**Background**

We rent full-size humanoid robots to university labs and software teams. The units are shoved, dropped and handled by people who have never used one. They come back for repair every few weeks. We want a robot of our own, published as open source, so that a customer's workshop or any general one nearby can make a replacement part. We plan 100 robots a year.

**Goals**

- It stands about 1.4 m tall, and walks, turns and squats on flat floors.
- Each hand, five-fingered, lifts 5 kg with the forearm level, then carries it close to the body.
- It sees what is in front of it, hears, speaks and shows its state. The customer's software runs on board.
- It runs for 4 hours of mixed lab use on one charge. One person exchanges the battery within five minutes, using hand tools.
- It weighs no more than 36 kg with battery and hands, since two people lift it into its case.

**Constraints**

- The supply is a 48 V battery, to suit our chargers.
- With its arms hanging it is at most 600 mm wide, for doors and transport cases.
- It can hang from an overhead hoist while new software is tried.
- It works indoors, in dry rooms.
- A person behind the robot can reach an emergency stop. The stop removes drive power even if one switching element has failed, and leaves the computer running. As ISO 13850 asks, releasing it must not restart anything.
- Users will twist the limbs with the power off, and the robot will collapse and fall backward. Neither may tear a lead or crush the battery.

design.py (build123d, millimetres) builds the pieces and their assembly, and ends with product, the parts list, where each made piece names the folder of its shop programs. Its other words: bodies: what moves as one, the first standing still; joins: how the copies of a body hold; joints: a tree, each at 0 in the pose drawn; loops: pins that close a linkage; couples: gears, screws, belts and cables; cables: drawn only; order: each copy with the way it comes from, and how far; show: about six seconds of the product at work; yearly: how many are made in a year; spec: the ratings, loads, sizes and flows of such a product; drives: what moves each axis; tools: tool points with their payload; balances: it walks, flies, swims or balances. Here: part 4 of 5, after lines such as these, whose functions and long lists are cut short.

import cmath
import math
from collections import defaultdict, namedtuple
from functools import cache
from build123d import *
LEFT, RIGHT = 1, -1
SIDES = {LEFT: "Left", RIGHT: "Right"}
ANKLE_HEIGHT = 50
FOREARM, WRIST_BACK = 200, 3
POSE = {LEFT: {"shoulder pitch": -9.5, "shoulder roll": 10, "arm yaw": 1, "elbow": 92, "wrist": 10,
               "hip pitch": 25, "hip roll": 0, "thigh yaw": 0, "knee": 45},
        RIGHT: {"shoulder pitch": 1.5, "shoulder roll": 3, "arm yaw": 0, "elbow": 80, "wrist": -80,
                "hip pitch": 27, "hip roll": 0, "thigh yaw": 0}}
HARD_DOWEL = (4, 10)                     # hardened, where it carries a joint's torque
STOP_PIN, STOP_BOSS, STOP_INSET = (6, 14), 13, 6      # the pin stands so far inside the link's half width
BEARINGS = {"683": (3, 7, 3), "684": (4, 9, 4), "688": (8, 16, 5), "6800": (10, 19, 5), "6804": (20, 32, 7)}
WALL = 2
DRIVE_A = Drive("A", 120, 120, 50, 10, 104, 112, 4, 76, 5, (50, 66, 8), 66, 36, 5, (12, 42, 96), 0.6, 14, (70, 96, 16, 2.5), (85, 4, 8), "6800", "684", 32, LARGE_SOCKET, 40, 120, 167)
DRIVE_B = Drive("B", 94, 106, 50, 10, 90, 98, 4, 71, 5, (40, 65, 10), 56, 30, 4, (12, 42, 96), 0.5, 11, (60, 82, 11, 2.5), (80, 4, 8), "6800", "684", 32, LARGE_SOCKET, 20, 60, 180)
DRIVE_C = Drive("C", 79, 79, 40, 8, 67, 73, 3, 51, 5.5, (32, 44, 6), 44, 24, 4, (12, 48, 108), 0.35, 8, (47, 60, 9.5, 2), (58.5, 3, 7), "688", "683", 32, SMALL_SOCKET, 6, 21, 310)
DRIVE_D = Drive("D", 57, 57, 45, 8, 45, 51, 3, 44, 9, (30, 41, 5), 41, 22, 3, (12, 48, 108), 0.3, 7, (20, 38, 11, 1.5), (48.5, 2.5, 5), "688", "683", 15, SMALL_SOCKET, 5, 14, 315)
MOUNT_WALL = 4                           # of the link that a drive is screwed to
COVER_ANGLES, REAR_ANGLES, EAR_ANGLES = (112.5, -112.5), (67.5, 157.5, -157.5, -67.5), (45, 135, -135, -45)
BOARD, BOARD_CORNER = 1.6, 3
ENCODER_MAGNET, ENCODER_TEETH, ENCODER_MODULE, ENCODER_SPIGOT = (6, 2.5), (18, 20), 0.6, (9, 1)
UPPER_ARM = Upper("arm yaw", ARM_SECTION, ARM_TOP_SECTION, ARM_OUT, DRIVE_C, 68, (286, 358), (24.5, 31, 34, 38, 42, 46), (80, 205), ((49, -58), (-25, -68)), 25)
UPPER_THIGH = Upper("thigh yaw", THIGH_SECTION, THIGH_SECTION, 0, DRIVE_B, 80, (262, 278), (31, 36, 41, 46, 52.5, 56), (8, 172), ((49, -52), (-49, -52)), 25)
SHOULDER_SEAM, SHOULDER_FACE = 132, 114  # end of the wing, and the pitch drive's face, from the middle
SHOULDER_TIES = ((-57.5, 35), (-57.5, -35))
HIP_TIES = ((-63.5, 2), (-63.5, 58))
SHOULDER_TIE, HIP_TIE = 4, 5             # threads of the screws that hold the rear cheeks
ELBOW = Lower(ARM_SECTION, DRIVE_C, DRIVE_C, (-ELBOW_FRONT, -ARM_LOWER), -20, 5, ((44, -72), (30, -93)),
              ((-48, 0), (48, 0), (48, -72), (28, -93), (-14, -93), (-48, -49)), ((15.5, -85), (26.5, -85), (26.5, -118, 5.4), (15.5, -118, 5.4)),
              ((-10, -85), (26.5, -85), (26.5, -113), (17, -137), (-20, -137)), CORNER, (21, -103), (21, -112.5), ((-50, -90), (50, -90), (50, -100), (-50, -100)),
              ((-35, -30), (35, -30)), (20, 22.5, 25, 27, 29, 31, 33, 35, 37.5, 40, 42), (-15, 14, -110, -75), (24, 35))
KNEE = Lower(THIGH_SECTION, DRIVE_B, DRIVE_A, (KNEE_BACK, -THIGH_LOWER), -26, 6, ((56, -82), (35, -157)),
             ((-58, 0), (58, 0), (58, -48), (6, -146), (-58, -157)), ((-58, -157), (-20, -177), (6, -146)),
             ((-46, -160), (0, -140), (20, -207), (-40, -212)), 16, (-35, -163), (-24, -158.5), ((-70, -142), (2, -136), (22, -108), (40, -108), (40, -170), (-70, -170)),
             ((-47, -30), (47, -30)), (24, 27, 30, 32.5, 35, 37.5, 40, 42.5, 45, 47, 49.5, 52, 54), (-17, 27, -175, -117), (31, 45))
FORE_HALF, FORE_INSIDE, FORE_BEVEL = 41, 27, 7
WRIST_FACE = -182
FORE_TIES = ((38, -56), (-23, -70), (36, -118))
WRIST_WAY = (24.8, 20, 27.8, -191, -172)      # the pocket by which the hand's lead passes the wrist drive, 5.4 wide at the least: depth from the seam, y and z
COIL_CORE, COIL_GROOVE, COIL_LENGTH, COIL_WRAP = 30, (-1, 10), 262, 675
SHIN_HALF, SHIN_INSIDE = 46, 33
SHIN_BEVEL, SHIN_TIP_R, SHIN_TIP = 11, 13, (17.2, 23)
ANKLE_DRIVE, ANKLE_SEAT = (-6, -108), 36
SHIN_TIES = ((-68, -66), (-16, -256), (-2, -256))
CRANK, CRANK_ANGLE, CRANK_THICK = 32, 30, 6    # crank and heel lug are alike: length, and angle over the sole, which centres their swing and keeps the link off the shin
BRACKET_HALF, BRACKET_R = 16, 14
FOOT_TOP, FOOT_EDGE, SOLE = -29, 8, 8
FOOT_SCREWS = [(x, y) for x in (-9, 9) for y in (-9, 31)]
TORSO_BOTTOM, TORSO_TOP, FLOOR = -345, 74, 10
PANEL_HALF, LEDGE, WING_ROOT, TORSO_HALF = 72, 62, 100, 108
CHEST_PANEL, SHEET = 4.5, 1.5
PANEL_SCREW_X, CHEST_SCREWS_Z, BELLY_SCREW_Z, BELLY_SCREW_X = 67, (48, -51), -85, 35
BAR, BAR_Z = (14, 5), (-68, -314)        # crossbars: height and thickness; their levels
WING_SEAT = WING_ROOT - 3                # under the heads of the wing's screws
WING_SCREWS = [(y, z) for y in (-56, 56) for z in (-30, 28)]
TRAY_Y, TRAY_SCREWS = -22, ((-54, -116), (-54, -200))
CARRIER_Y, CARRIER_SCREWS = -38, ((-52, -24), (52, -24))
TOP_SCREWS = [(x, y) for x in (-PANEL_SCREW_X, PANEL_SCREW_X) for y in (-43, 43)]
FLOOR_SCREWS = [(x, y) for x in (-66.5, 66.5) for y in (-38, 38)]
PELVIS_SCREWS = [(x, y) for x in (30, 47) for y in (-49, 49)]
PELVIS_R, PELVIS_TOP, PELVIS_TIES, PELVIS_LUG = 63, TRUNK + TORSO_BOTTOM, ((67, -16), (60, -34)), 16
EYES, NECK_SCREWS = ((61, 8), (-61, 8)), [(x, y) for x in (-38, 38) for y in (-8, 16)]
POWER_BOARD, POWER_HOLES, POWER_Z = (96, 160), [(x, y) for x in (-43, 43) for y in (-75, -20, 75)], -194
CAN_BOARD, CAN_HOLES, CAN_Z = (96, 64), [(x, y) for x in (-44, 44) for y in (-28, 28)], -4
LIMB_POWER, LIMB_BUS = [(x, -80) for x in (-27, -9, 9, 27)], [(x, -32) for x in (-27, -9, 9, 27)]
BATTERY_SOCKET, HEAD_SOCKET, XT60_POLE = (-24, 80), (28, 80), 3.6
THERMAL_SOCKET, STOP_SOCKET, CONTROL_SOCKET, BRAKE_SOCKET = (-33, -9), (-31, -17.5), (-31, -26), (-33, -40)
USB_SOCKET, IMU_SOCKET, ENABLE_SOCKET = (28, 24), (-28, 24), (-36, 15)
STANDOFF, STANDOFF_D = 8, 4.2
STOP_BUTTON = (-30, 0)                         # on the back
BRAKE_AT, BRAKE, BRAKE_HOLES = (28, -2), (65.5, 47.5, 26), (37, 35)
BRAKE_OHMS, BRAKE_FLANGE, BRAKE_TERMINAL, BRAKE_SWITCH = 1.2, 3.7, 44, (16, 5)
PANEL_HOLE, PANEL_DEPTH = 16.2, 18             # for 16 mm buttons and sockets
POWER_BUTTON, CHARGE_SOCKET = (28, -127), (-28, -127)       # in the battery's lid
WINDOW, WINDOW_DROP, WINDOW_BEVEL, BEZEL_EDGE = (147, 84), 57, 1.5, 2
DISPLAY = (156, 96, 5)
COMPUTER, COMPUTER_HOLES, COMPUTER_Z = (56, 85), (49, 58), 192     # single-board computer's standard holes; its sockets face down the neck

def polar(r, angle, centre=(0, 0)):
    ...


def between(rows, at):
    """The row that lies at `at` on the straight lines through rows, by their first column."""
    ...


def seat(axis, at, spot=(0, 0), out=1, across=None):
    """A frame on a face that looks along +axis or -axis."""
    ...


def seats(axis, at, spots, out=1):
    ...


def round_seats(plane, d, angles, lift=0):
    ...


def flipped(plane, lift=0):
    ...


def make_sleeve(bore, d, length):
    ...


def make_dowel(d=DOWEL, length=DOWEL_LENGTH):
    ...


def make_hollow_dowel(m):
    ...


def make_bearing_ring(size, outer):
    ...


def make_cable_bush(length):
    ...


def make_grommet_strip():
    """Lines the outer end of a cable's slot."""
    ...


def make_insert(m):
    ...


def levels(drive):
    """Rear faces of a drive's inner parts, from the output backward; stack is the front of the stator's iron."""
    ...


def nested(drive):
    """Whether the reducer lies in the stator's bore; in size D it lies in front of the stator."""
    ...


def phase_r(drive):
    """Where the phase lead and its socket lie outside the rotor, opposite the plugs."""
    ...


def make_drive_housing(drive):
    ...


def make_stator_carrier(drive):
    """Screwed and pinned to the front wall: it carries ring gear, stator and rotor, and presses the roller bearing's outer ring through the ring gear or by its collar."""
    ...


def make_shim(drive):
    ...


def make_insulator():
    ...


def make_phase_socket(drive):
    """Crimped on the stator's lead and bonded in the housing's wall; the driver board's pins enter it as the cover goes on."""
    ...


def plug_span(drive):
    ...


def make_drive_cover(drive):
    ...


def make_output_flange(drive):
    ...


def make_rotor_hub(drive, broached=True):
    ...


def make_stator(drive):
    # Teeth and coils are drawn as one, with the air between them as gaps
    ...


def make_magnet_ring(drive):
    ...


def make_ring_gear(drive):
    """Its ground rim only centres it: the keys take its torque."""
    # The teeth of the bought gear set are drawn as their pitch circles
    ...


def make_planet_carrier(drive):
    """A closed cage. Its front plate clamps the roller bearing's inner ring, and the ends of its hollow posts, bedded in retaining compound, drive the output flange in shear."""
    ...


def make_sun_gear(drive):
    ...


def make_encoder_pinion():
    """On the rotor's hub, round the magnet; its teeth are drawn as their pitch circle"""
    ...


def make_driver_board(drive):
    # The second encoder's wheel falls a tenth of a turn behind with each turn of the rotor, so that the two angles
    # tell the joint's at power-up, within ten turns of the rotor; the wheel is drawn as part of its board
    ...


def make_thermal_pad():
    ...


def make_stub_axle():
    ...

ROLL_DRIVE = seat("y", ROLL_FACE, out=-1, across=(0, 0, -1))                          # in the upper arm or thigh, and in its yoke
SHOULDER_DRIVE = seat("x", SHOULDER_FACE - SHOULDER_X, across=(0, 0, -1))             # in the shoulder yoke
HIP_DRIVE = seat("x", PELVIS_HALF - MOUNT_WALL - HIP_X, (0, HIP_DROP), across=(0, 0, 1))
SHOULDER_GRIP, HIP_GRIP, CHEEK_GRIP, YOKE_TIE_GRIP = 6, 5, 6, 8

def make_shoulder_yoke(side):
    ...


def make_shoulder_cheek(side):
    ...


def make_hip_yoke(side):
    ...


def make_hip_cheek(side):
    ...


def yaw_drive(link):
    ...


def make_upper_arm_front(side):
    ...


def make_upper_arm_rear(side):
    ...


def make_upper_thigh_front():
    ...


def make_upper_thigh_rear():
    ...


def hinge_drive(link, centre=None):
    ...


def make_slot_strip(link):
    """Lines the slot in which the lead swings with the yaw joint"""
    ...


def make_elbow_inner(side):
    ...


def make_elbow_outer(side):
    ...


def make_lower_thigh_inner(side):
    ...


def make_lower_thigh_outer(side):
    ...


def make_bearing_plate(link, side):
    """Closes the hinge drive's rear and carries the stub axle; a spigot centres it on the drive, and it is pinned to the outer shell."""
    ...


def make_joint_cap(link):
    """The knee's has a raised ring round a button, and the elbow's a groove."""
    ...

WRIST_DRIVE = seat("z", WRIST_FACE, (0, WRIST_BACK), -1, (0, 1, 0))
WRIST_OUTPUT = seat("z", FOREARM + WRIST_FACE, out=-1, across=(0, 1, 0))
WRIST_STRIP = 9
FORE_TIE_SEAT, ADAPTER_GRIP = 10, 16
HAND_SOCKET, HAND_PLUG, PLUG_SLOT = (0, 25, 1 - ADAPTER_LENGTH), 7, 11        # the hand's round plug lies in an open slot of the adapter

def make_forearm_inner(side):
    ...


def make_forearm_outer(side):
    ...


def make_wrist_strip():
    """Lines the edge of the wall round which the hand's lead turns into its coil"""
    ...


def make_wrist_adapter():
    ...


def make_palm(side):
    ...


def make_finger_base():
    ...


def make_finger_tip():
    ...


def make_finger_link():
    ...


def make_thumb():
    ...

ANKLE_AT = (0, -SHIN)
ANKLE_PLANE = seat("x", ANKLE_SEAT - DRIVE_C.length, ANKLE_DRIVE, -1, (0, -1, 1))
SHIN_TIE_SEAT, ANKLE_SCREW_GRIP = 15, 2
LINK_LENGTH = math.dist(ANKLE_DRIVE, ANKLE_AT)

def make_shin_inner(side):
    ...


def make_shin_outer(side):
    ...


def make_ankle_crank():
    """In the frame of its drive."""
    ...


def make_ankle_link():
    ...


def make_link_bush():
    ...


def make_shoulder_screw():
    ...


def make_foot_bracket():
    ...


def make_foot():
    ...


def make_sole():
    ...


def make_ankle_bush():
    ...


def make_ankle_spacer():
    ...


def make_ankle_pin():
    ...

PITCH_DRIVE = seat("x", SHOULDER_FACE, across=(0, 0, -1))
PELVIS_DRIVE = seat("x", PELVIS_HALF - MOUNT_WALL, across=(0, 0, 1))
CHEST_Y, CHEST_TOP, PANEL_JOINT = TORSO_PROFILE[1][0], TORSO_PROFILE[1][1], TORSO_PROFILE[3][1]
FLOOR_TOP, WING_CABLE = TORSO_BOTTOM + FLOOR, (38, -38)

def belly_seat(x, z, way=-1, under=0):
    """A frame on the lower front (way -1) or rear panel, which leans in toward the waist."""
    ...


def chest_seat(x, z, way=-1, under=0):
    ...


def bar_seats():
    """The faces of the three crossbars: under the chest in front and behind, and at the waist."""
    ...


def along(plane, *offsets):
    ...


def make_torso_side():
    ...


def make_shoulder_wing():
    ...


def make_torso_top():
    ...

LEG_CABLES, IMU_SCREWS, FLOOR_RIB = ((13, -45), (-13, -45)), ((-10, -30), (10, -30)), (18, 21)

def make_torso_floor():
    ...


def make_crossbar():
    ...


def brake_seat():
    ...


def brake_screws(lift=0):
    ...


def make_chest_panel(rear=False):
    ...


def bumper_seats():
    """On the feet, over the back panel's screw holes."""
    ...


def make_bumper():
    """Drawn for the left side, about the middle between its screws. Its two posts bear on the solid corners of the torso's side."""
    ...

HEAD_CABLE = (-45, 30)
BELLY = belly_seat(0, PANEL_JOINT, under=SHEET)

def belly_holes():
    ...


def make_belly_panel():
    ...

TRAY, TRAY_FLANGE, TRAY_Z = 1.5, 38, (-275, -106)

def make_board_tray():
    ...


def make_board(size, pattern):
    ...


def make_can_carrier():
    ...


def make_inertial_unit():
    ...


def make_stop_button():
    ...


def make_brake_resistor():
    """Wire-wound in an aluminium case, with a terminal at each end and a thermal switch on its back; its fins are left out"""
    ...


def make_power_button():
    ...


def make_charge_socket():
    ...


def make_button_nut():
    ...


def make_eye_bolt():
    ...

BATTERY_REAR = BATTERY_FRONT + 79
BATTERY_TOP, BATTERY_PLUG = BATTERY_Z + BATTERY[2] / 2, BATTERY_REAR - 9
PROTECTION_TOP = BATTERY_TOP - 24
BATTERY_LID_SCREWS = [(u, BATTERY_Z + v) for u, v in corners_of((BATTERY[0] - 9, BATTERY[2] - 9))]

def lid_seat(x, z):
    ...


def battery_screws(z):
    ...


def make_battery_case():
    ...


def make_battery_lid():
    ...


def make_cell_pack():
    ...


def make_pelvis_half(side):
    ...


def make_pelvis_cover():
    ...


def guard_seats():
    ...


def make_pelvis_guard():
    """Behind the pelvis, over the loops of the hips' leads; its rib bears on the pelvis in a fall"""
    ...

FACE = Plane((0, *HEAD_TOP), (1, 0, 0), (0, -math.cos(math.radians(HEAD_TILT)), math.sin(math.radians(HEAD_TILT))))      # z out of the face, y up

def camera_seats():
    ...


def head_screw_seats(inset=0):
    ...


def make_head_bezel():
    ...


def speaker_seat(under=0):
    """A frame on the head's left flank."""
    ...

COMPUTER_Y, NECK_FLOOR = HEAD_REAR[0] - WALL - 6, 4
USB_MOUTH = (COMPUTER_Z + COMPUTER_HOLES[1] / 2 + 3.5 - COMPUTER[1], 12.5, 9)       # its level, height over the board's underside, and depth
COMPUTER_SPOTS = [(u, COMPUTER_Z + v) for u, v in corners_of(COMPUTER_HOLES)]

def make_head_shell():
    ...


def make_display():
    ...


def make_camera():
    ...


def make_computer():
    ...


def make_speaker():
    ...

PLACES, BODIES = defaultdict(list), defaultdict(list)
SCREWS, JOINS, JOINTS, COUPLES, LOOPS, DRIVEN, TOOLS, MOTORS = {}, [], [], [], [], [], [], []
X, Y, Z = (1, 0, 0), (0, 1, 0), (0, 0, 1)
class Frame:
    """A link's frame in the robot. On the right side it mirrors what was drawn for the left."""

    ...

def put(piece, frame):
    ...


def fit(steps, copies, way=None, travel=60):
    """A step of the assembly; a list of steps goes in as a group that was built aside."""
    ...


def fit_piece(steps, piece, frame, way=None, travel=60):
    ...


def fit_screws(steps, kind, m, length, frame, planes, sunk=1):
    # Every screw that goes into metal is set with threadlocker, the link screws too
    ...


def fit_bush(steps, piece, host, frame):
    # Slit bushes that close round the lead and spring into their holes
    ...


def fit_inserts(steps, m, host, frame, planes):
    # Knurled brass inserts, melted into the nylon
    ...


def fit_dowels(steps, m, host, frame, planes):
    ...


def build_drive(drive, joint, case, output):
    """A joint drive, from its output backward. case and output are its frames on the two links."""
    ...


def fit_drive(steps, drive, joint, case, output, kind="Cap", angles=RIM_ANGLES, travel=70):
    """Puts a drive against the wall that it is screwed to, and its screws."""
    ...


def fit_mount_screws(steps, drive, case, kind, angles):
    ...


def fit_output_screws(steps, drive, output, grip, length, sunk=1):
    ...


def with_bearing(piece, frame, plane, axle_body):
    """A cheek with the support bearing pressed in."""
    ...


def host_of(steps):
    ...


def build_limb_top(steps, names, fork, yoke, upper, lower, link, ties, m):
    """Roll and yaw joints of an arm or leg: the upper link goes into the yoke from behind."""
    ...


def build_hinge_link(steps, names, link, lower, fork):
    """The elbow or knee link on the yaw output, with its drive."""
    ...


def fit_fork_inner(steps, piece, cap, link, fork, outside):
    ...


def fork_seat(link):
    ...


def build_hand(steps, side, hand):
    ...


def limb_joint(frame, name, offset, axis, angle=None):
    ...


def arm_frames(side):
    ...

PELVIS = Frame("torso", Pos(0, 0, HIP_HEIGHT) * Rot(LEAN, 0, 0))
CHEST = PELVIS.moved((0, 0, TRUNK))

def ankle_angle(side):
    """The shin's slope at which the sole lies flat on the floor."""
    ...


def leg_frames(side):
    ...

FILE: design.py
def build_arm(steps, side):
    word, (yoke, upper, lower, forearm, hand) = SIDES[side], ARMS[side]
    fork = fit_piece(steps, f"{word} shoulder yoke", yoke, X, 30)
    fit_output_screws(steps, DRIVE_B, yoke.at(SHOULDER_DRIVE), SHOULDER_GRIP, 16)
    build_limb_top(steps, (f"{word} upper arm front", f"{word} upper arm rear", f"{word} shoulder cheek"), fork, yoke, upper, lower, UPPER_ARM, SHOULDER_TIES, SHOULDER_TIE)
    build_hinge_link(steps, (f"{word} elbow inner", f"{word} elbow outer", f"{word} elbow plate", "Elbow grommet strip"), ELBOW, lower, forearm)
    fit_fork_inner(steps, f"{word} forearm inner", "Elbow cap", ELBOW, forearm, FORE_HALF)
    case = forearm.at(WRIST_DRIVE)
    fit(steps, build_drive(DRIVE_D, hand.body, case, hand.at(WRIST_OUTPUT)), forearm.way(X), 70)
    outer = with_bearing(f"{word} forearm outer", forearm, fork_seat(ELBOW), lower.body)
    edge = seat("y", WRIST_WAY[1], (WRIST_WAY[0] - WRIST_STRIP / 2, WRIST_FACE - MOUNT_WALL / 2))
    JOINS.append([fit_piece(outer, "Wrist grommet strip", forearm.at(edge), (-1, 0, 0), 30), host_of(outer), "glue"])
    fit_dowels(outer, 3, host_of(outer), forearm, seats("x", 0, FORE_TIES[1:], -1))
    fit(steps, outer, forearm.way(X), 60)
    fit_screws(steps, "Cap", 3, 20, forearm, seats("x", -FORE_TIE_SEAT, FORE_TIES, -1), 40)
    fit_mount_screws(steps, DRIVE_D, case, "Cap", REAR_ANGLES)
    fit_piece(steps, "Wrist adapter", hand, (0, 0, -1), 30)
    fit_output_screws(steps, DRIVE_D, hand.at(WRIST_OUTPUT), ADAPTER_GRIP, 25)
    build_hand(steps, side, hand)


def build_leg(steps, side):
    word, (yoke, upper, lower, shin) = SIDES[side], LEGS[side]
    fork = fit_piece(steps, f"{word} hip yoke", yoke, X, 30)
    fit_output_screws(steps, DRIVE_A, yoke.at(HIP_DRIVE), HIP_GRIP, 16)
    build_limb_top(steps, ("Upper thigh front", "Upper thigh rear", f"{word} hip cheek"), fork, yoke, upper, lower, UPPER_THIGH, HIP_TIES, HIP_TIE)
    build_hinge_link(steps, (f"{word} lower thigh inner", f"{word} lower thigh outer", f"{word} knee plate", "Knee grommet strip"), KNEE, lower, shin)
    # the ankle: crank, link and the foot's heel lug make a parallelogram
    angle, lug = ankle_angle(side), polar(CRANK, CRANK_ANGLE)
    crank = limb_joint(shin, "ankle", (0, *ANKLE_DRIVE), (-1, 0, 0), angle)
    foot = shin.hinged(f"{word.lower()} foot", (0, *ANKLE_AT), (-1, 0, 0), angle)
    link = crank.hinged(f"{word.lower()} ankle link", (-BRACKET_HALF, *lug), (-1, 0, 0), -angle)
    LOOPS.append({"between": [link.body, foot.body], "at": foot.point((-BRACKET_HALF, *lug)), "axis": foot.way(X)})
    output = crank.at(seat("x", ANKLE_PLANE.origin.X, out=-1, across=(0, *lug)))
    calf, rod = with_bearing(f"{word} shin outer", shin, fork_seat(KNEE), lower.body), []
    fit(calf, build_drive(DRIVE_C, crank.body, shin.at(ANKLE_PLANE), output), shin.way((-1, 0, 0)), 60)
    fit_screws(calf, "Cap", 3, 16, shin, round_seats(flipped(ANKLE_PLANE, -DRIVE_C.length - ANKLE_SCREW_GRIP), DRIVE_C.circle, REAR_ANGLES))
    fit_piece(calf, "Ankle crank", output, Z, 20)
    fit_output_screws(calf, DRIVE_C, output, CRANK_THICK, 12)
    along_link = link.at(seat("x", -0.5, out=-1, across=(0, *(Vector(ANKLE_AT) - Vector(ANKLE_DRIVE)).to_tuple()[:2])))
    bar_copy = fit_piece(rod, "Ankle link", along_link)
    for x in (0, LINK_LENGTH):
        JOINS.append([fit_piece(rod, "Link bush", along_link.moved((x, 0, 0)), (0, 0, -1), 10), bar_copy, "press"])
    fit(calf, rod, shin.way((-1, 0, 0)), 20)
    fit_piece(calf, "Link screw", crank.at(seat("x", -BRACKET_HALF, lug, -1)), Z, 15)
    shoe = []
    bracket = fit_piece(shoe, "Foot bracket", foot)
    for way in (1, -1):
        JOINS.append([fit_piece(shoe, "Ankle bush", foot.at(seat("x", way * BRACKET_HALF, out=way)), Z, 20), bracket, "press"])
    fit_piece(shoe, "Ankle spacer", Frame(shin.body, foot.at(seat("x", 0)).place), Z, 40)
    plate = fit_piece(shoe, "Foot", foot, (0, 0, -1), 20)
    fit_screws(shoe, "Cap", 4, 16, foot, seats("z", FOOT_TOP - 7, FOOT_SCREWS, -1))
    JOINS.append([fit_piece(shoe, "Sole", foot.moved((0, 0, -ANKLE_HEIGHT)), (0, 0, -1), 20), plate, "glue"])
    fit_dowels(steps, 4, fit_fork_inner(steps, f"{word} shin inner", "Knee cap", KNEE, shin, SHIN_HALF), shin, seats("x", 0, SHIN_TIES[::2]))
    fit(steps, calf, shin.way(X), 90)
    fit_screws(steps, "Cap", 4, 25, shin, seats("x", SHIN_TIE_SEAT, SHIN_TIES))
    fit(steps, shoe, foot.way((0, 0, -1)), 60)
    fit_piece(steps, "Ankle pin", shin.at(seat("x", SHIN_TIP[1], ANKLE_AT)), Z, 50)
    fit_piece(steps, "Ankle washer", shin.at(seat("x", -SHIN_TIP[1], ANKLE_AT, -1)), Z, 5)
    fit_screws(steps, "Button", 5, 12, shin, [seat("x", -SHIN_TIP[1] - 1.5, ANKLE_AT, -1)])
    fit_piece(steps, "Link screw", foot.at(seat("x", -BRACKET_HALF, lug, -1)), Z, 15)


def turned_round(frame, side):
    """For pieces that serve on both sides, turned half round the upright."""
    return Frame(frame.body, frame.place * Rot(0, 0, 90 - 90 * side))


def build_torso(steps):
    for side in SIDES:
        half, frame = [], Frame(PELVIS.body, PELVIS.place, side)
        host = fit_piece(half, f"{SIDES[side]} pelvis half", frame)
        if side == RIGHT:
            fit_dowels(half, 5, host, frame, seats("x", 0, PELVIS_TIES, -1))
        fit_drive(half, DRIVE_A, LEGS[side][0].body, frame.at(PELVIS_DRIVE), LEGS[side][0].at(HIP_DRIVE), "Countersunk")
        fit(steps, half, side == RIGHT and frame.way(X), 30)
    fit_screws(steps, "Cap", 5, 30, PELVIS, seats("x", PELVIS_LUG, PELVIS_TIES))
    cover = fit_piece(steps, "Pelvis cover", PELVIS, (0, -1, 0), 30)
    # Adhesive tape, which is peeled off when the halves are parted
    JOINS.extend([cover, f"{word} pelvis half-1", "glue"] for word in SIDES.values())
    fit_piece(steps, "Pelvis guard", PELVIS, Y, 30)
    fit_screws(steps, "Cap", 3, 10, PELVIS, guard_seats(), 20)
    floor = fit_piece(steps, "Torso floor", CHEST, Z, 20)
    for spot in LEG_CABLES:
        fit_bush(steps, "Cable bush", floor, CHEST.moved((*spot, FLOOR_TOP)))
    fit_screws(steps, "Cap", 5, 16, CHEST, seats("z", FLOOR_TOP - 5.5, [(way * x, y) for x, y in PELVIS_SCREWS for way in SIDES]))
    fit_piece(steps, "Inertial unit", CHEST.moved((0, IMU_SCREWS[0][1], FLOOR_TOP)), Z, 20)
    fit_screws(steps, "Cap", 3, 8, CHEST, seats("z", FLOOR_TOP + 2, IMU_SCREWS))
    for side in SIDES:
        flank, frame = [], turned_round(CHEST, side)
        wing = fit_piece(flank, "Shoulder wing", frame)
        fit_bush(flank, "Short cable bush", wing, Frame(CHEST.body, CHEST.place, side).at(seat("x", SHOULDER_FACE + MOUNT_WALL, WING_CABLE)))
        fit_drive(flank, DRIVE_B, ARMS[side][0].body, frame.at(PITCH_DRIVE), ARMS[side][0].at(SHOULDER_DRIVE))
        fit_piece(flank, "Torso side", frame, (-1, 0, 0))
        fit_screws(flank, "Cap", 4, 10, frame, seats("x", WING_SEAT, WING_SCREWS, -1))
        fit(steps, flank, frame.way(X), 30)
    fit_screws(steps, "Cap", 5, 16, CHEST, seats("z", TORSO_BOTTOM + 5.5, FLOOR_SCREWS, -1))
    tray, board_seat = [], seat("y", TRAY_Y - STANDOFF, (0, POWER_Z), -1)
    host = fit_piece(tray, "Board tray", CHEST)
    posts = [put("Standoff", CHEST.at(seat("y", TRAY_Y, (u, POWER_Z + v), -1))) for u, v in POWER_HOLES]
    fit(tray, posts, CHEST.way(Y), 10)
    # Self-clinching standoffs, whose heads lie flush in the sheet
    JOINS.extend([post, host, "press"] for post in posts)
    fit(steps, tray, CHEST.way((0, -1, 0)), 70)
    fit_screws(steps, "Button", 3, 8, CHEST, [seat("x", way * (LEDGE - TRAY), spot, -way) for way in SIDES for spot in TRAY_SCREWS])
    fit_board(steps, "Power board", board_seat, POWER_HOLES)
    carrier, roof = [], []
    fit_inserts(carrier, 3, fit_piece(carrier, "CAN carrier", CHEST), CHEST, seats("y", CARRIER_Y - 5, [(u, CAN_Z + v) for u, v in CAN_HOLES], -1))
    fit_board(carrier, "CAN board", seat("y", CARRIER_Y - 5, (0, CAN_Z), -1), CAN_HOLES)
    fit_piece(roof, "Torso top", CHEST)
    fit(roof, carrier, CHEST.way((0, 0, -1)), 20)
    fit_screws(roof, "Cap", 3, 12, CHEST, seats("z", CHEST_TOP - 4, CARRIER_SCREWS, -1))
    fit(steps, roof, CHEST.way(Z), 120)
    fit_screws(steps, "Cap", 4, 20, CHEST, seats("z", TORSO_TOP - 6, TOP_SCREWS))
    fit(steps, [put("Eye bolt", CHEST.moved((*spot, TORSO_TOP))) for spot in EYES], CHEST.way(Z), 20)


def close_torso(steps):
    for face in bar_seats():
        fit_piece(steps, "Crossbar", CHEST.at(face), Z, 20)
        fit_screws(steps, "Countersunk", 3, 12, CHEST, along(face, -PANEL_SCREW_X, PANEL_SCREW_X))
    back, rear = [], turned_round(CHEST, RIGHT)
    fit_bush(back, "Short cable bush", fit_piece(back, "Back panel", rear), rear.at(chest_seat(*HEAD_CABLE)))
    fit_piece(back, "Stop button", rear.at(chest_seat(*STOP_BUTTON)), Z, 35)
    fit_piece(back, "Button nut", rear.at(flipped(chest_seat(*STOP_BUTTON, under=SHEET))), Z, 30)
    fit_piece(back, "Brake resistor", rear.at(brake_seat()), Z, 20)
    fit_screws(back, "Button", 4, 8, rear, brake_screws(BRAKE_FLANGE))
    fit(steps, back, CHEST.way(Y), 40)
    for side in SIDES:      # the same bumper, turned half round the line of sight
        frame = Frame(CHEST.body, CHEST.moved((0, 0, sum(CHEST_SCREWS_Z) / 2)).place * Rot(0, 90 - 90 * side, 0))
        fit_piece(steps, "Bumper", frame, Y, 20)
        fit_screws(steps, "Cap", 3, 16, frame, bumper_seats())
    fit_piece(steps, "Chest panel", CHEST, (0, -1, 0), 20)
    fit_screws(steps, "Countersunk", 3, 10, CHEST, [chest_seat(side * PANEL_SCREW_X, z) for side in SIDES for z in CHEST_SCREWS_Z])
    fit(steps, put("Belly panel", CHEST.at(BELLY)), CHEST.way((0, -1, 0)), 20)
    fit_screws(steps, "Button", 3, 6, CHEST, belly_holes())


def fit_board(steps, piece, plane, pattern):
    fit_piece(steps, piece, CHEST.at(plane), Z, 30)
    fit_screws(steps, "Button", 3, 6, CHEST.at(plane), seats("z", BOARD, pattern))


def build_battery(steps):
    pack, lid = [], []
    case = fit_piece(pack, "Battery case", CHEST)
    fit_inserts(pack, 3, case, CHEST, seats("y", BATTERY_REAR, BATTERY_LID_SCREWS))
    JOINS.append([fit_piece(pack, "Cell pack", CHEST, Y, 90), case, "glue"])
    fit_piece(lid, "Battery lid", CHEST)
    for piece, spot in (("Power button", POWER_BUTTON), ("Charge socket", CHARGE_SOCKET)):
        fit_piece(lid, piece, CHEST.at(lid_seat(*spot)), Z, 25)
        fit_piece(lid, "Button nut", CHEST.at(flipped(belly_seat(*spot, 1, SHEET))), Z, 20)
    fit(pack, lid, CHEST.way(Y), 20)
    fit_screws(pack, "Cap", 3, 8, CHEST, seats("y", BATTERY_REAR + 2, BATTERY_LID_SCREWS))
    fit(steps, pack, CHEST.way(Y), 110)
    fit_screws(steps, "Cap", 3, 10, CHEST, battery_screws(BELLY_SCREW_Z))
    fit_screws(steps, "Cap", 3, 16, CHEST, battery_screws(BAR_Z[1]))


def build_head(steps):
    skull, mask, face = [], [], CHEST.at(FACE)
    shell = fit_piece(skull, "Head shell", CHEST)
    fit_inserts(skull, 2.5, shell, CHEST, seats("y", COMPUTER_Y, COMPUTER_SPOTS, -1))
    JOINS.append([fit_piece(skull, "Speaker", CHEST.at(speaker_seat(5)), (0, 0, -1), 15), shell, "glue"])
    fit_piece(skull, "Computer", CHEST.at(seat("y", COMPUTER_Y, (0, COMPUTER_Z), -1)), Z, 130)
    fit_screws(skull, "Cap", 2.5, 6, CHEST, seats("y", COMPUTER_Y - BOARD, COMPUTER_SPOTS, -1))
    fit_inserts(skull, 3, shell, CHEST, seats("z", TORSO_TOP, NECK_SCREWS, -1))
    fit(steps, skull, CHEST.way(Z), 60)
    fit_screws(steps, "Cap", 3, 20, CHEST, seats("z", CHEST_TOP + 2, NECK_SCREWS, -1), 30)
    bezel = fit_piece(mask, "Head bezel", face)
    fit_inserts(mask, 3, bezel, face, head_screw_seats(WALL + 0.3))
    JOINS.append([fit_piece(mask, "Display", face.moved((0, -WINDOW_DROP, -3)), (0, 0, -1), 35), bezel, "glue"])
    for plane in camera_seats():
        JOINS.append([fit_piece(mask, "Camera", face.at(plane.offset(-3)), (0, 0, -1), 8), bezel, "glue"])
    fit(steps, mask, face.way(Z), 30)
    fit_screws(steps, "Button", 3, 6, face, head_screw_seats())


BODIES["torso"], ORDER = [], []
ARMS, LEGS = ({side: frames(side) for side in SIDES} for frames in (arm_frames, leg_frames))
build_torso(ORDER)
for limb in (build_leg, build_arm):
    for hand_side in SIDES:
        limb(ORDER, hand_side)

build_head(ORDER)
close_torso(ORDER)
build_battery(ORDER)


def copies(piece, shape):
    return [place * shape for place in PLACES[piece]]


# ================================================================ leads
# The way of each lead between its plugs, by the link that carries each stretch. Round the yaw and wrist joints and the knee's hub it coils like a clock spring,
# and in the shoulder wing it rolls in a U; a loop behind the hip, behind each roll drive and in the forearm pays out what the hinge takes over its range
# The leads have angled plugs and a braided sleeve, and are tied down beside each plug; plugs, sleeves and ties are left out
ROLL_LOOP = [(-6, 25, 26), (14, 25, 20), (24, 25, 1), (17, 25, -17), (3, 23.5, -29)]
WAYS = {
    "arm supply": {"chest": [(27.5, -35.5, -287), (34, -36, -298.5), (46, -39, -299), (54, -45, -286), (55.5, -48, -262), (55, -48, -200), (55, -47, -125), (53.5, -34, -85), (52.5, -15, -54)]},
    "arm bus": {"chest": [(29, -47, -52), (34, -36, -62), (42, -21, -56), (52, -11, -42)]},
    "shoulder pitch to roll": {
        "chest": [(53, 14.5, -38.5), (48.5, 28.5, -39.5), (59, 40.5, -40), (85, 40, -39), (113.5, 40, -38.5), (126, 30, -42), (128, 12, -48), (128, -8, -50), (128, -28, -48),
            (127.5, -39.5, -37.5), (127, -36, -24.5), (126.5, -22, -21.5), (126, -6, -28), (125, 10, -26.5)],
        "yoke": [(-73, 24, -18), (-70.5, 34.5, -9), (-63, 40.5, -3), (-53, 41.5, -1), (-41.5, 39, 1)],
        "upper arm": [(-32, 33.5, 8), (-23, 27, 19), *ROLL_LOOP]},
    "shoulder roll to yaw": {"upper arm": [(7.5, 15.5, -58), (5, 21, -75)]},
    "arm yaw to elbow": {
        "upper arm": [(23.5, 25, -73), (35, 27.5, -68), (47, 31, -78.5), (44.5, 29.5, -105.5), (42, 30, -131.5), (41, 21.5, -138.2), (41, -12, -138), (28, -24.5, -138), (12, -28.5, -138)],
        "elbow": [(-28, -14, 5), (-26, 16, 6), (-8.5, 28.5, -0.5), (3, 25, -16), (6, 6, -50), (13, -8, -80), (15.5, -11.5, -94.5)]},
    "elbow to wrist": {
        "elbow": [(14, -31, -95.5), (8.5, -45, -89.5), (5.5, -60, -114.5)],
        "forearm": [(6.5, -14, -50), (14.5, -9, -75), (15, -7, -96.5), (3, -7, -106), (-9.5, -7, -97), (-11, -5, -79), (-11, 7, -71), (-9, 18.5, -81.5),
            (-6, 17, -102), (-4, 17, -120)]},
    "wrist to hand": {
        "forearm": [(2.5, 18.6, -127), (5.5, 19.5, -119.5), (12.3, 21.8, -116.5), (19.2, 24, -119.5), (22, 25, -127), (22, 25, -140), (22, 25, -160), (22, 25, -173), (22, 25, -181), (22.2, 22, -188.8)],
        "coil": [],
        "hand": [(-4.9, 24.6, 1.5), (-1.3, 25, -2.6), (0, 25, -8), (0, 25, -16)]},
    "leg supply": {"chest": [(9.5, -37, -294), (12.5, -44.5, -320), (13.5, -47.5, -339.5)], "pelvis": [(11, -40.5, 64), (7.5, -26.5, 64), (7, -13.5, 60.5)]},
    "leg bus": {
        "chest": [(13, -50, -60), (36, -43, -96), (54, -36, -135), (55, -36, -200), (54, -37, -255), (46, -44, -281), (33, -48, -302), (19, -49, -322), (15.5, -48, -337)],
        "pelvis": [(15.5, -40, 61), (13, -25, 61.5), (9, -14, 60)]},
    "hip pitch to roll": {
        "pelvis": [(10, 13.5, 60.5), (16, 28.5, 63.5), (12.5, 50.5, 60.5), (16.5, 68, 46.5), (23.5, 75.5, 15), (21.5, 73.5, -24.5), (39.5, 70, -36.5), (56, 69.5, -25),
            (57.5, 73, 4.5), (74.5, 75, 16), (93.5, 73, 3.5)],
        "hip yoke": [(-32, 72.5, 30.5), (-31, 62, 16), (-30.5, 50.5, 12), (-31, 40, 12)],
        "upper thigh": [(-29.5, 32, 14.5), (-22, 25.5, 21.5), *ROLL_LOOP]},
    "hip roll to yaw": {"upper thigh": [(5, 18.5, -54), (-2, 27.5, -66)]},
    "thigh yaw to knee": {
        "upper thigh": [(15.5, 35.5, -68), (28, 35, -64.5), (40.5, 35, -72.5), (42.5, 37, -100.5), (36, 36, -128.5), (31, 27, -136.8), (36, -14, -139), (0, -39, -138.5)],
        "knee": [(-34, -16, 5), (-31, 22, 6.5), (-10.5, 36.5, -1), (3, 33, -18), (8, 16, -60), (15, 11, -110), (19, 12, -140)]},
    "knee to ankle": {
        "knee": [(26, 27, -171), (29, 21.5, -178), (31, 10, -180.5)],
        "shin": [(33, -10, 34), (34, -35, 31), (34, -54, 14), (34, -60, -12), (34, -56, -40), (33, -46, -62)]},
    "battery": {"chest": [(3.5, 45, -96), (13, 32.5, -82), (18, 9.5, -78), (8.5, -9.5, -76), (-10, -27, -75), (-21, -36, -85), (-24, -37.5, -101)]},
    "power button": {"chest": [(30, 38, -123), (31, 24, -124)]},
    "charge socket": {"chest": [(-30, 38, -123), (-31, 22, -123.5)]},
    "stop button": {"chest": [(26, 34, -6), (5, 15, -45), (-28, -14, -66), (-42, -37, -85), (-47, -45, -108), (-49, -45, -140), (-49, -45, -185), (-46, -47.5, -200), (-38, -46.5, -209)]},
    "thermal switch": {"chest": [(-28, 30, -5), (-28, 8, -38), (-29, -22, -57), (-38, -46, -76), (-45.5, -50.5, -105), (-48, -50, -135), (-48.5, -50, -165), (-47.5, -50.5, -181), (-42, -50.5, -193), (-36, -46, -200)]},
    "control": {"chest": [(-35.5, -45.5, -219.5), (-44, -53.5, -213), (-49, -54.5, -192), (-49, -54.5, -130), (-47, -55, -70), (-46, -58, -25), (-42, -61, -4), (-38.5, -58, 5.5)]},
    "brake": {"chest": [(-42, -47, -228), (-49, -40.5, -221), (-51, -31, -206), (-51, -27.5, -180), (-51, -27.5, -125), (-48, -23, -98), (-40, 5, -80), (-33, 30, -60), (-29, 46, -48.5)]},
    "brake return": {"chest": [(-42, -46.5, -239), (-49, -39.5, -238), (-52, -30, -229), (-55.5, -27.5, -208), (-56, -27.5, -180), (-56, -27.5, -125), (-53.5, -22, -97), (-46, 5, -74),
        (-38, 22, -40), (-37, 26, 15), (-33.5, 34, 35), (-30, 46, 41.5)]},
    "inertial unit": {"chest": [(-1.5, -35, -309), (-11, -49, -297), (-34, -54.5, -279), (-50, -57, -240), (-50, -59.5, -190), (-49, -60, -130), (-40, -61, -70), (-33, -64, -10), (-30, -62, 13)]},
    "head supply": {
        "chest": [(29, -34, -97), (32, -20, -72), (38, 20, -32), (44, 52, 15), (48, 74, 30), (58, 94, 50), (58, 92, 82), (36, 78, 100), (12, 58, 101), (9, 34, 106),
            (13, 22, 126), (21, 32, 154)]},
    "head USB": {
        "chest": [(37, -60, 24.5), (50, -59.5, 30.5), (58.5, -40, 33.5), (54, 0, 32), (45, 48, 30), (42, 74, 32), (44, 88, 52), (40, 86, 78), (20, 74, 92),
            (3, 58, 95), (0, 45, 102), (0, 41.5, 118), (0, 41.5, 136)]},
    "display": {"chest": [(4, -40, 196), (12, -8, 193), (21, 22, 192)]},
    "camera": {"chest": [(52, -52, 130), (42, -15, 150), (27, 22, 174)]},
    "speaker": {"chest": [(44, 10, 206), (32, 28, 209)]},
    "speaker return": {"chest": [(44, 10, 200), (32, 28, 204)]}}


def plug(plane, drive, way, rear=True):
    """One of a drive's two plugs, met from behind or from the rim."""
    outer, across, back = plug_span(drive)[1], way * drive.socket / 4, 1 - drive.length
    return plane.from_local_coords((outer - 3, across, back) if rear else (outer, across, (back + levels(drive).rear - BOARD) / 2))


def phase_lead(drive, case):
    """Three wires side by side: from the stator's front coils, over the rotor's rim and down the housing's channel, where silicone beds them, to their socket."""
    z, r, d = levels(drive), phase_r(drive), drive.screw / 2 if nested(drive) else 1.2
    coils, end = z.stack + drive.stator[3], z.rear + drive.phases.length
    bend, top = 3.2 * d, coils + 3.5 if nested(drive) else z.back - d + 0.2
    start = (r - 1.9 * bend, coils) if nested(drive) else (drive.stator[1] / 2 - 1, top)
    arch = [polar(bend, angle, (r - bend, top - bend)) for angle in (120, 90, 60, 30, 0)[not nested(drive):]]
    return {"d": d, "finish": "black rubber", "through": [[case.body, case.point((-u, 0, v))] for u, v in (start, *arch, (r, (top - bend + end) / 2), (r, end))]}


def on_power_board(spot, height=4):
    return "chest", (spot[0], TRAY_Y - STANDOFF - BOARD - height, POWER_Z + spot[1])


def on_can_board(spot, height=4):
    return "chest", (spot[0], CARRIER_Y - 5 - BOARD - height, CAN_Z + spot[1])


def on_brake(z, height):
    return "chest", (-BRAKE_AT[0], CHEST_Y - CHEST_PANEL - height, BRAKE_AT[1] + z)


def on_computer(x, z, height):
    return "chest", (x, COMPUTER_Y - height, COMPUTER_Z + z)


SHOULDER_IN, HIP_IN = ("chest", plug(PITCH_DRIVE, DRIVE_B, -1)), ("pelvis", plug(PELVIS_DRIVE, DRIVE_A, 1, False))
ROLL_IN, ROLL_OUT = plug(ROLL_DRIVE, DRIVE_B, -1), plug(ROLL_DRIVE, DRIVE_B, 1, False)
# Diameter, both ends, and whether each side of the robot has one.
LEADS = {
    "arm supply": (4, on_power_board(LIMB_POWER[3]), SHOULDER_IN, True),
    "arm bus": (2.5, on_can_board(LIMB_BUS[3]), SHOULDER_IN, True),
    "shoulder pitch to roll": (4, ("chest", plug(PITCH_DRIVE, DRIVE_B, 1)), ("upper arm", ROLL_IN), True),
    "shoulder roll to yaw": (4, ("upper arm", ROLL_OUT), ("upper arm", plug(yaw_drive(UPPER_ARM), DRIVE_C, -1)), True),
    "arm yaw to elbow": (4, ("upper arm", plug(yaw_drive(UPPER_ARM), DRIVE_C, 1)), ("elbow", plug(hinge_drive(ELBOW), DRIVE_C, 1, False)), True),
    "elbow to wrist": (3.5, ("elbow", plug(hinge_drive(ELBOW), DRIVE_C, -1, False)), ("forearm", plug(WRIST_DRIVE, DRIVE_D, -1)), True),
    "wrist to hand": (3.5, ("forearm", plug(WRIST_DRIVE, DRIVE_D, 1)), ("hand", HAND_SOCKET), True),
    "leg supply": (5, on_power_board(LIMB_POWER[2]), HIP_IN, True),
    "leg bus": (2.5, on_can_board(LIMB_BUS[2]), HIP_IN, True),
    "hip pitch to roll": (5, ("pelvis", plug(PELVIS_DRIVE, DRIVE_A, -1, False)), ("upper thigh", ROLL_IN), True),
    "hip roll to yaw": (5, ("upper thigh", ROLL_OUT), ("upper thigh", plug(yaw_drive(UPPER_THIGH), DRIVE_B, -1)), True),
    "thigh yaw to knee": (4.5, ("upper thigh", plug(yaw_drive(UPPER_THIGH), DRIVE_B, 1)), ("knee", plug(hinge_drive(KNEE), DRIVE_A, -1, False)), True),
    "knee to ankle": (4.5, ("knee", plug(hinge_drive(KNEE), DRIVE_A, 1)), ("shin", plug(ANKLE_PLANE, DRIVE_C, 1, False)), True),
    "battery": (6, ("chest", (0, BATTERY_PLUG, BATTERY_TOP - 2.5)), on_power_board(BATTERY_SOCKET, 5), False),
    "power button": (2.5, ("chest", lid_seat(*POWER_BUTTON).offset(-PANEL_DEPTH).origin), ("chest", (POWER_BUTTON[0], 10, PROTECTION_TOP)), False),
    "charge socket": (3.5, ("chest", lid_seat(*CHARGE_SOCKET).offset(-PANEL_DEPTH).origin), ("chest", (CHARGE_SOCKET[0], 6, PROTECTION_TOP)), False),
    "stop button": (3, ("chest", (-STOP_BUTTON[0], CHEST_Y - 28, STOP_BUTTON[1])), on_power_board(STOP_SOCKET, 7), False),
    "thermal switch": (2.5, on_brake(0, BRAKE[2] + BRAKE_SWITCH[1]), on_power_board(THERMAL_SOCKET, 7), False),
    "control": (3, on_power_board(CONTROL_SOCKET, 7), on_can_board(ENABLE_SOCKET, 7), False),
    "brake": (3.5, on_power_board((BRAKE_SOCKET[0], BRAKE_SOCKET[1] + XT60_POLE), 16), on_brake(-BRAKE_TERMINAL, BRAKE[2] / 2), False),
    "brake return": (3.5, on_power_board((BRAKE_SOCKET[0], BRAKE_SOCKET[1] - XT60_POLE), 16), on_brake(BRAKE_TERMINAL, BRAKE[2] / 2), False),
    "inertial unit": (2.5, ("chest", (0, IMU_SCREWS[0][1], FLOOR_TOP + 12)), on_can_board(IMU_SOCKET, 7), False),
    "head supply": (4, on_power_board(HEAD_SOCKET, 3), on_computer(24, -24, BOARD), False),
    "head USB": (3.5, on_can_board(USB_SOCKET, 7), on_computer(0, USB_MOUTH[0] + USB_MOUTH[2] - COMPUTER_Z, USB_MOUTH[1]), False),
    "display": (3, ("chest", FACE.from_local_coords((0, -WINDOW_DROP, -8 - DISPLAY[2]))), on_computer(24, 0, BOARD), False),
    "camera": (2, ("chest", FACE.from_local_coords(camera_seats()[0].offset(-9).origin)), on_computer(24, -14, BOARD), True),
    "speaker": (1.5, ("chest", speaker_seat(14).from_local_coords((3, 0))), on_computer(24, 19, BOARD), False),
    "speaker return": (1.5, ("chest", speaker_seat(14).from_local_coords((-3, 0))), on_computer(24, 14, BOARD), False)}


def link_frames(side):
    names = ("yoke", "upper arm", "elbow", "forearm", "hand", "hip yoke", "upper thigh", "knee", "shin")
    return dict(zip(names, (*ARMS[side], *LEGS[side])), chest=Frame("torso", CHEST.place, side), pelvis=Frame("torso", PELVIS.place, side))


def wrist_coil(side):
    """Clockwise from the forearm's pocket to the adapter's slot. Its length is the same at every angle, so it lies tighter the further it is wound."""
    wrist, (first, last), rim, easing, bends, count = POSE[side]["wrist"], (27, 113), 25.3, 90, 25, 16       # angles, radius and degrees of its ends; length of the bends beyond them
    sweep = COIL_WRAP - wrist - (45 - first) - (last - 90)
    r = (COIL_LENGTH - bends - rim * math.radians(easing)) / math.radians(sweep - easing)
    rows, stops = ((0, rim, 8), (easing, r, 8), (270, r, 8), (400, r, 3), (sweep - easing, r, 3), (sweep, rim, 3)), []
    for k in range(count + 1):
        turn, radius, z = between(rows, sweep * k / count)
        stops.append(("forearm", (*polar(radius, first - turn, (0, WRIST_BACK)), z - FOREARM)) if k < count / 2 else ("hand", (*polar(radius, first - turn - wrist), z)))
    return stops


def lead(name, side):
    (d, start, end, _), frames = LEADS[name], link_frames(side)
    stops = [start, *[stop for link, spots in WAYS[name].items() for stop in (wrist_coil(side) if link == "coil" else [(link, spot) for spot in spots])], end]
    return {"d": d, "finish": "#c0281e rubber" if "supply" in name and "head" not in name or name == "battery" else "black rubber",
            "through": [[frames[link].body, frames[link].point(spot)] for link, spot in stops]}


# Rails
#   48 V, 40 A: cell pack, whose protection board the power button switches and the charge socket feeds -> battery lead (XT90, 6 mm2) -> power board, main fuse F1 (60 A).
#   48 V switched: contactors K1 and K2 in series, each held by one contact of the stop button -> a fuse for each limb -> J2-J5 (XT60) -> its supply lead.
#     The precharge has a relay of its own on K2's contact of the button, and K2 closes only from 89 % of the pack's voltage.
#     The coils hold themselves on a fresh enable from the CAN board (control lead, J10 to J7), which also reads the button and the contactors' mirror contacts.
#     A leg: 15 A, 30 A for a second, fuse 20 A, cores of 1.5 mm2 or more. An arm: 5 A, 15 A for a second, fuse 10 A, cores of 0.75 mm2 or more.
#     The controller keeps each limb within these; peak torque comes at low speed, where a motor draws far less from the rail than its phases carry.
#     Above 57.6 V a chopper, fed from this rail, passes up to 48 A (2.8 kW) of what the drives feed back: fuse F9 (20 A) -> J9 (XT60) -> brake leads (2.5 mm2) -> brake resistor.
#     A collapse from upright brings it 280 J at most. Its thermal switch (J8) lies in the feed of the coils.
#   5 V, 3 A: fuse F2, ahead of the main fuse -> converter U1 -> the enable, and J6 (XT30) -> head supply -> computer; from there display, cameras, speaker, and the CAN board over USB.
# Each of the 20 motors hangs by its phase lead on the driver board in its own drive, which also carries its two encoders; none has a brake, but the board shorts the phases for 10 s when the rail drops.
#   Supply and bus run on from plug to plug in one lead (XT30 2+2): hip pitch, roll, yaw, knee, ankle; shoulder pitch, roll, yaw, elbow, wrist, hand.
#   Buses: CAN board J3-J6 -> bus lead of each limb. Inertial unit: CAN board J2. Stop button: power board J7. Fan and microphone: on the computer.
# The lamp on each board is for service, with the panel off.
CABLES = [lead(name, side) for name, (*_, paired) in LEADS.items() for side in (SIDES if paired else [LEFT])] + [phase_lead(*motor) for motor in MOTORS]


if __name__ == "__main__":
    assembly = Compound(children=[
        *copies("Left pelvis half", make_pelvis_half(LEFT)),  # Left pelvis half
        *copies("Right pelvis half", make_pelvis_half(RIGHT)),  # Right pelvis half
        *copies("Pelvis cover", make_pelvis_cover()),  # Pelvis cover
        *copies("Pelvis guard", make_pelvis_guard()),  # Pelvis guard
        *copies("Torso floor", make_torso_floor()),  # Torso floor
        *copies("Cable bush", make_cable_bush(FLOOR)),  # Cable bush
        *copies("Inertial unit", make_inertial_unit()),  # Inertial unit
        *copies("Shoulder wing", make_shoulder_wing()),  # Shoulder wing
        *copies("Short cable bush", make_cable_bush(MOUNT_WALL)),  # Short cable bush
        *copies("Torso side", make_torso_side()),  # Torso side
        *copies("Board tray", make_board_tray()),  # Board tray
        *copies("Standoff", make_sleeve(3, STANDOFF_D, STANDOFF)),  # Standoff
        *copies("Power board", make_board(POWER_BOARD, POWER_HOLES)),  # Power board
        *copies("CAN carrier", make_can_carrier()),  # CAN carrier
        *copies("CAN board", make_board(CAN_BOARD, CAN_HOLES)),  # CAN board
        *copies("Torso top", make_torso_top()),  # Torso top
        *copies("Eye bolt", make_eye_bolt()),  # Eye bolt
        *copies("Left hip yoke", make_hip_yoke(LEFT)),  # Left hip yoke
        *copies("Upper thigh front", make_upper_thigh_front()),  # Upper thigh front
        *copies("Upper thigh rear", make_upper_thigh_rear()),  # Upper thigh rear
        *copies("Stub axle", make_stub_axle()),  # Stub axle
        *copies("Grommet strip", make_grommet_strip()),  # Grommet strip
        *copies("Elbow grommet strip", make_slot_strip(ELBOW)),  # Elbow grommet strip
        *copies("Knee grommet strip", make_slot_strip(KNEE)),  # Knee grommet strip
        *copies("Left hip cheek", make_hip_cheek(LEFT)),  # Left hip cheek
        *copies("Left lower thigh inner", make_lower_thigh_inner(LEFT)),  # Left lower thigh inner
        *copies("Left lower thigh outer", make_lower_thigh_outer(LEFT)),  # Left lower thigh outer
        *copies("Left knee plate", make_bearing_plate(KNEE, LEFT)),  # Left knee plate
        *copies("Left shin outer", make_shin_outer(LEFT)),  # Left shin outer
        *copies("Ankle crank", make_ankle_crank()),  # Ankle crank
        *copies("Ankle link", make_ankle_link()),  # Ankle link
        *copies("Link bush", make_link_bush()),  # Link bush
        *copies("Link screw", make_shoulder_screw()),  # Link screw
        *copies("Foot bracket", make_foot_bracket()),  # Foot bracket
        *copies("Ankle bush", make_ankle_bush()),  # Ankle bush
        *copies("Ankle spacer", make_ankle_spacer()),  # Ankle spacer
        *copies("Foot", make_foot()),  # Foot
        *copies("Sole", make_sole()),  # Sole
        *copies("Left shin inner", make_shin_inner(LEFT)),  # Left shin inner
        *copies("Knee cap", make_joint_cap(KNEE)),  # Knee cap
        *copies("Ankle pin", make_ankle_pin()),  # Ankle pin
        *copies("Ankle washer", make_sleeve(5.3, 15, 1.5)),  # Ankle washer
        *copies("Right hip yoke", make_hip_yoke(RIGHT)),  # Right hip yoke
        *copies("Right hip cheek", make_hip_cheek(RIGHT)),  # Right hip cheek
        *copies("Right lower thigh inner", make_lower_thigh_inner(RIGHT)),  # Right lower thigh inner
        *copies("Right lower thigh outer", make_lower_thigh_outer(RIGHT)),  # Right lower thigh outer
        *copies("Right knee plate", make_bearing_plate(KNEE, RIGHT)),  # Right knee plate
        *copies("Right shin outer", make_shin_outer(RIGHT)),  # Right shin outer
        *copies("Right shin inner", make_shin_inner(RIGHT)),  # Right shin inner
        *copies("Left shoulder yoke", make_shoulder_yoke(LEFT)),  # Left shoulder yoke
        *copies("Left upper arm front", make_upper_arm_front(LEFT)),  # Left upper arm front
        *copies("Left upper arm rear", make_upper_arm_rear(LEFT)),  # Left upper arm rear
        *copies("Left shoulder cheek", make_shoulder_cheek(LEFT)),  # Left shoulder cheek
        *copies("Left elbow inner", make_elbow_inner(LEFT)),  # Left elbow inner
        *copies("Left elbow outer", make_elbow_outer(LEFT)),  # Left elbow outer
        *copies("Left elbow plate", make_bearing_plate(ELBOW, LEFT)),  # Left elbow plate
        *copies("Left forearm inner", make_forearm_inner(LEFT)),  # Left forearm inner
        *copies("Elbow cap", make_joint_cap(ELBOW)),  # Elbow cap
        *copies("Left forearm outer", make_forearm_outer(LEFT)),  # Left forearm outer
        *copies("Wrist grommet strip", make_wrist_strip()),  # Wrist grommet strip
        *copies("Wrist adapter", make_wrist_adapter()),  # Wrist adapter
        *copies("Left palm", make_palm(LEFT)),  # Left palm
        *copies("Finger base", make_finger_base()),  # Finger base
        *copies("Finger tip", make_finger_tip()),  # Finger tip
        *copies("Finger link", make_finger_link()),  # Finger link
        *copies("Thumb", make_thumb()),  # Thumb
        *copies("Right shoulder yoke", make_shoulder_yoke(RIGHT)),  # Right shoulder yoke
        *copies("Right upper arm front", make_upper_arm_front(RIGHT)),  # Right upper arm front
        *copies("Right upper arm rear", make_upper_arm_rear(RIGHT)),  # Right upper arm rear
        *copies("Right shoulder cheek", make_shoulder_cheek(RIGHT)),  # Right shoulder cheek
        *copies("Right elbow inner", make_elbow_inner(RIGHT)),  # Right elbow inner
        *copies("Right elbow outer", make_elbow_outer(RIGHT)),  # Right elbow outer
        *copies("Right elbow plate", make_bearing_plate(ELBOW, RIGHT)),  # Right elbow plate
        *copies("Right forearm inner", make_forearm_inner(RIGHT)),  # Right forearm inner
        *copies("Right forearm outer", make_forearm_outer(RIGHT)),  # Right forearm outer
        *copies("Right palm", make_palm(RIGHT)),  # Right palm
        *copies("Head shell", make_head_shell()),  # Head shell
        *copies("Speaker", make_speaker()),  # Speaker
        *copies("Computer", make_computer()),  # Computer
        *copies("Head bezel", make_head_bezel()),  # Head bezel
        *copies("Display", make_display()),  # Display
        *copies("Camera", make_camera()),  # Camera
        *copies("Crossbar", make_crossbar()),  # Crossbar
        *copies("Back panel", make_chest_panel(rear=True)),  # Back panel
        *copies("Bumper", make_bumper()),  # Bumper
        *copies("Stop button", make_stop_button()),  # Stop button
        *copies("Brake resistor", make_brake_resistor()),  # Brake resistor
        *copies("Button nut", make_button_nut()),  # Button nut
        *copies("Chest panel", make_chest_panel()),  # Chest panel
        *copies("Belly panel", make_belly_panel()),  # Belly panel
        *copies("Battery case", make_battery_case()),  # Battery case
        *copies("Cell pack", make_cell_pack()),  # Cell pack
        *copies("Battery lid", make_battery_lid()),  # Battery lid
        *copies("Power button", make_power_button()),  # Power button
        *copies("Charge socket", make_charge_socket()),  # Charge socket
        *copies("Drive A cover", make_drive_cover(DRIVE_A)),  # Drive A cover
        *copies("Drive A driver board", make_driver_board(DRIVE_A)),  # Drive A driver board
        *copies("Drive A housing", make_drive_housing(DRIVE_A)),  # Drive A housing
        *copies("Drive A magnet ring", make_magnet_ring(DRIVE_A)),  # Drive A magnet ring
        *copies("Drive A output flange", make_output_flange(DRIVE_A)),  # Drive A output flange
        *copies("Drive A planet carrier", make_planet_carrier(DRIVE_A)),  # Drive A planet carrier
        *copies("Drive A ring gear", make_ring_gear(DRIVE_A)),  # Drive A ring gear
        *copies("Drive A roller bearing inner ring", make_bearing_ring(DRIVE_A.roller, False)),  # Drive A roller bearing inner ring
        *copies("Drive A roller bearing outer ring", make_bearing_ring(DRIVE_A.roller, True)),  # Drive A roller bearing outer ring
        *copies("Drive A rotor hub", make_rotor_hub(DRIVE_A)),  # Drive A rotor hub
        *copies("Drive A stator", make_stator(DRIVE_A)),  # Drive A stator
        *copies("Drive A stator carrier", make_stator_carrier(DRIVE_A)),  # Drive A stator carrier
        *copies("Drive A sun gear", make_sun_gear(DRIVE_A)),  # Drive A sun gear
        *copies("Drive B cover", make_drive_cover(DRIVE_B)),  # Drive B cover
        *copies("Drive B driver board", make_driver_board(DRIVE_B)),  # Drive B driver board
        *copies("Drive B housing", make_drive_housing(DRIVE_B)),  # Drive B housing
        *copies("Drive B magnet ring", make_magnet_ring(DRIVE_B)),  # Drive B magnet ring
        *copies("Drive B output flange", make_output_flange(DRIVE_B)),  # Drive B output flange
        *copies("Drive B planet carrier", make_planet_carrier(DRIVE_B)),  # Drive B planet carrier
        *copies("Drive B ring gear", make_ring_gear(DRIVE_B)),  # Drive B ring gear
        *copies("Drive B roller bearing inner ring", make_bearing_ring(DRIVE_B.roller, False)),  # Drive B roller bearing inner ring
        *copies("Drive B roller bearing outer ring", make_bearing_ring(DRIVE_B.roller, True)),  # Drive B roller bearing outer ring
        *copies("Drive B rotor hub", make_rotor_hub(DRIVE_B)),  # Drive B rotor hub
        *copies("Drive B stator", make_stator(DRIVE_B)),  # Drive B stator
        *copies("Drive B stator carrier", make_stator_carrier(DRIVE_B)),  # Drive B stator carrier
        *copies("Drive B sun gear", make_sun_gear(DRIVE_B)),  # Drive B sun gear
        *copies("Drive C cover", make_drive_cover(DRIVE_C)),  # Drive C cover
        *copies("Drive C driver board", make_driver_board(DRIVE_C)),  # Drive C driver board
        *copies("Drive C housing", make_drive_housing(DRIVE_C)),  # Drive C housing
        *copies("Drive C magnet ring", make_magnet_ring(DRIVE_C)),  # Drive C magnet ring
        *copies("Drive C output flange", make_output_flange(DRIVE_C)),  # Drive C output flange
        *copies("Drive C planet carrier", make_planet_carrier(DRIVE_C)),  # Drive C planet carrier
        *copies("Drive C ring gear", make_ring_gear(DRIVE_C)),  # Drive C ring gear
        *copies("Drive C roller bearing inner ring", make_bearing_ring(DRIVE_C.roller, False)),  # Drive C roller bearing inner ring
        *copies("Drive C roller bearing outer ring", make_bearing_ring(DRIVE_C.roller, True)),  # Drive C roller bearing outer ring
        *copies("Drive C rotor hub", make_rotor_hub(DRIVE_C)),  # Drive C rotor hub
        *copies("Drive C stator", make_stator(DRIVE_C)),  # Drive C stator
        *copies("Drive C stator carrier", make_stator_carrier(DRIVE_C)),  # Drive C stator carrier
        *copies("Drive C sun gear", make_sun_gear(DRIVE_C)),  # Drive C sun gear
        *copies("Drive D cover", make_drive_cover(DRIVE_D)),  # Drive D cover
        *copies("Drive D driver board", make_driver_board(DRIVE_D)),  # Drive D driver board
        *copies("Drive D housing", make_drive_housing(DRIVE_D)),  # Drive D housing
        *copies("Drive D magnet ring", make_magnet_ring(DRIVE_D)),  # Drive D magnet ring
        *copies("Drive D output flange", make_output_flange(DRIVE_D)),  # Drive D output flange
        *copies("Drive D planet carrier", make_planet_carrier(DRIVE_D)),  # Drive D planet carrier
        *copies("Drive D ring gear", make_ring_gear(DRIVE_D)),  # Drive D ring gear
        *copies("Drive D roller bearing inner ring", make_bearing_ring(DRIVE_D.roller, False)),  # Drive D roller bearing inner ring
        *copies("Drive D roller bearing outer ring", make_bearing_ring(DRIVE_D.roller, True)),  # Drive D roller bearing outer ring
        *copies("Drive D rotor hub", make_rotor_hub(DRIVE_D)),  # Drive D rotor hub
        *copies("Drive D stator", make_stator(DRIVE_D)),  # Drive D stator
        *copies("Drive D stator carrier", make_stator_carrier(DRIVE_D)),  # Drive D stator carrier
        *copies("Drive D sun gear", make_sun_gear(DRIVE_D)),  # Drive D sun gear
        *copies("Drive A shim", make_shim(DRIVE_A)),  # Drive A shim
        *copies("Drive B shim", make_shim(DRIVE_B)),  # Drive B shim
        *copies("Drive C shim", make_shim(DRIVE_C)),  # Drive C shim
        *copies("Drive D shim", make_shim(DRIVE_D)),  # Drive D shim
        *copies("Insulating washer", make_insulator()),  # Insulating washer
        *copies("Large phase socket", make_phase_socket(DRIVE_A)),  # Large phase socket
        *copies("Small phase socket", make_phase_socket(DRIVE_C)),  # Small phase socket
        *copies("Dowel", make_dowel()),  # Dowel
        *copies("Hardened dowel", make_dowel(*HARD_DOWEL)),  # Hardened dowel
        *copies("Stop pin", make_dowel(*STOP_PIN)),  # Stop pin
        *copies("Hollow dowel M3", make_hollow_dowel(3)),  # Hollow dowel M3
        *copies("Hollow dowel M4", make_hollow_dowel(4)),  # Hollow dowel M4
        *copies("Hollow dowel M5", make_hollow_dowel(5)),  # Hollow dowel M5
        *copies("Encoder magnet", make_sleeve(0, *ENCODER_MAGNET)),  # Encoder magnet
        *copies("Encoder pinion", make_encoder_pinion()),  # Encoder pinion
        *copies("Thermal pad", make_thermal_pad()),  # Thermal pad
        *copies("Insert M3", make_insert(3)),  # Insert M3
        *copies("Insert M2.5", make_insert(2.5)),  # Insert M2.5

        *copies("Bearing 6800 inner ring", make_bearing_ring(BEARINGS["6800"], False)),  # Bearing 6800 inner ring
        *copies("Bearing 6800 outer ring", make_bearing_ring(BEARINGS["6800"], True)),  # Bearing 6800 outer ring
        *copies("Bearing 6804 inner ring", make_bearing_ring(BEARINGS["6804"], False)),  # Bearing 6804 inner ring
        *copies("Bearing 6804 outer ring", make_bearing_ring(BEARINGS["6804"], True)),  # Bearing 6804 outer ring
        *copies("Bearing 683 inner ring", make_bearing_ring(BEARINGS["683"], False)),  # Bearing 683 inner ring
        *copies("Bearing 683 outer ring", make_bearing_ring(BEARINGS["683"], True)),  # Bearing 683 outer ring
        *copies("Bearing 684 inner ring", make_bearing_ring(BEARINGS["684"], False)),  # Bearing 684 inner ring
        *copies("Bearing 684 outer ring", make_bearing_ring(BEARINGS["684"], True)),  # Bearing 684 outer ring
        *copies("Bearing 688 inner ring", make_bearing_ring(BEARINGS["688"], False)),  # Bearing 688 inner ring
        *copies("Bearing 688 outer ring", make_bearing_ring(BEARINGS["688"], True)),  # Bearing 688 outer ring
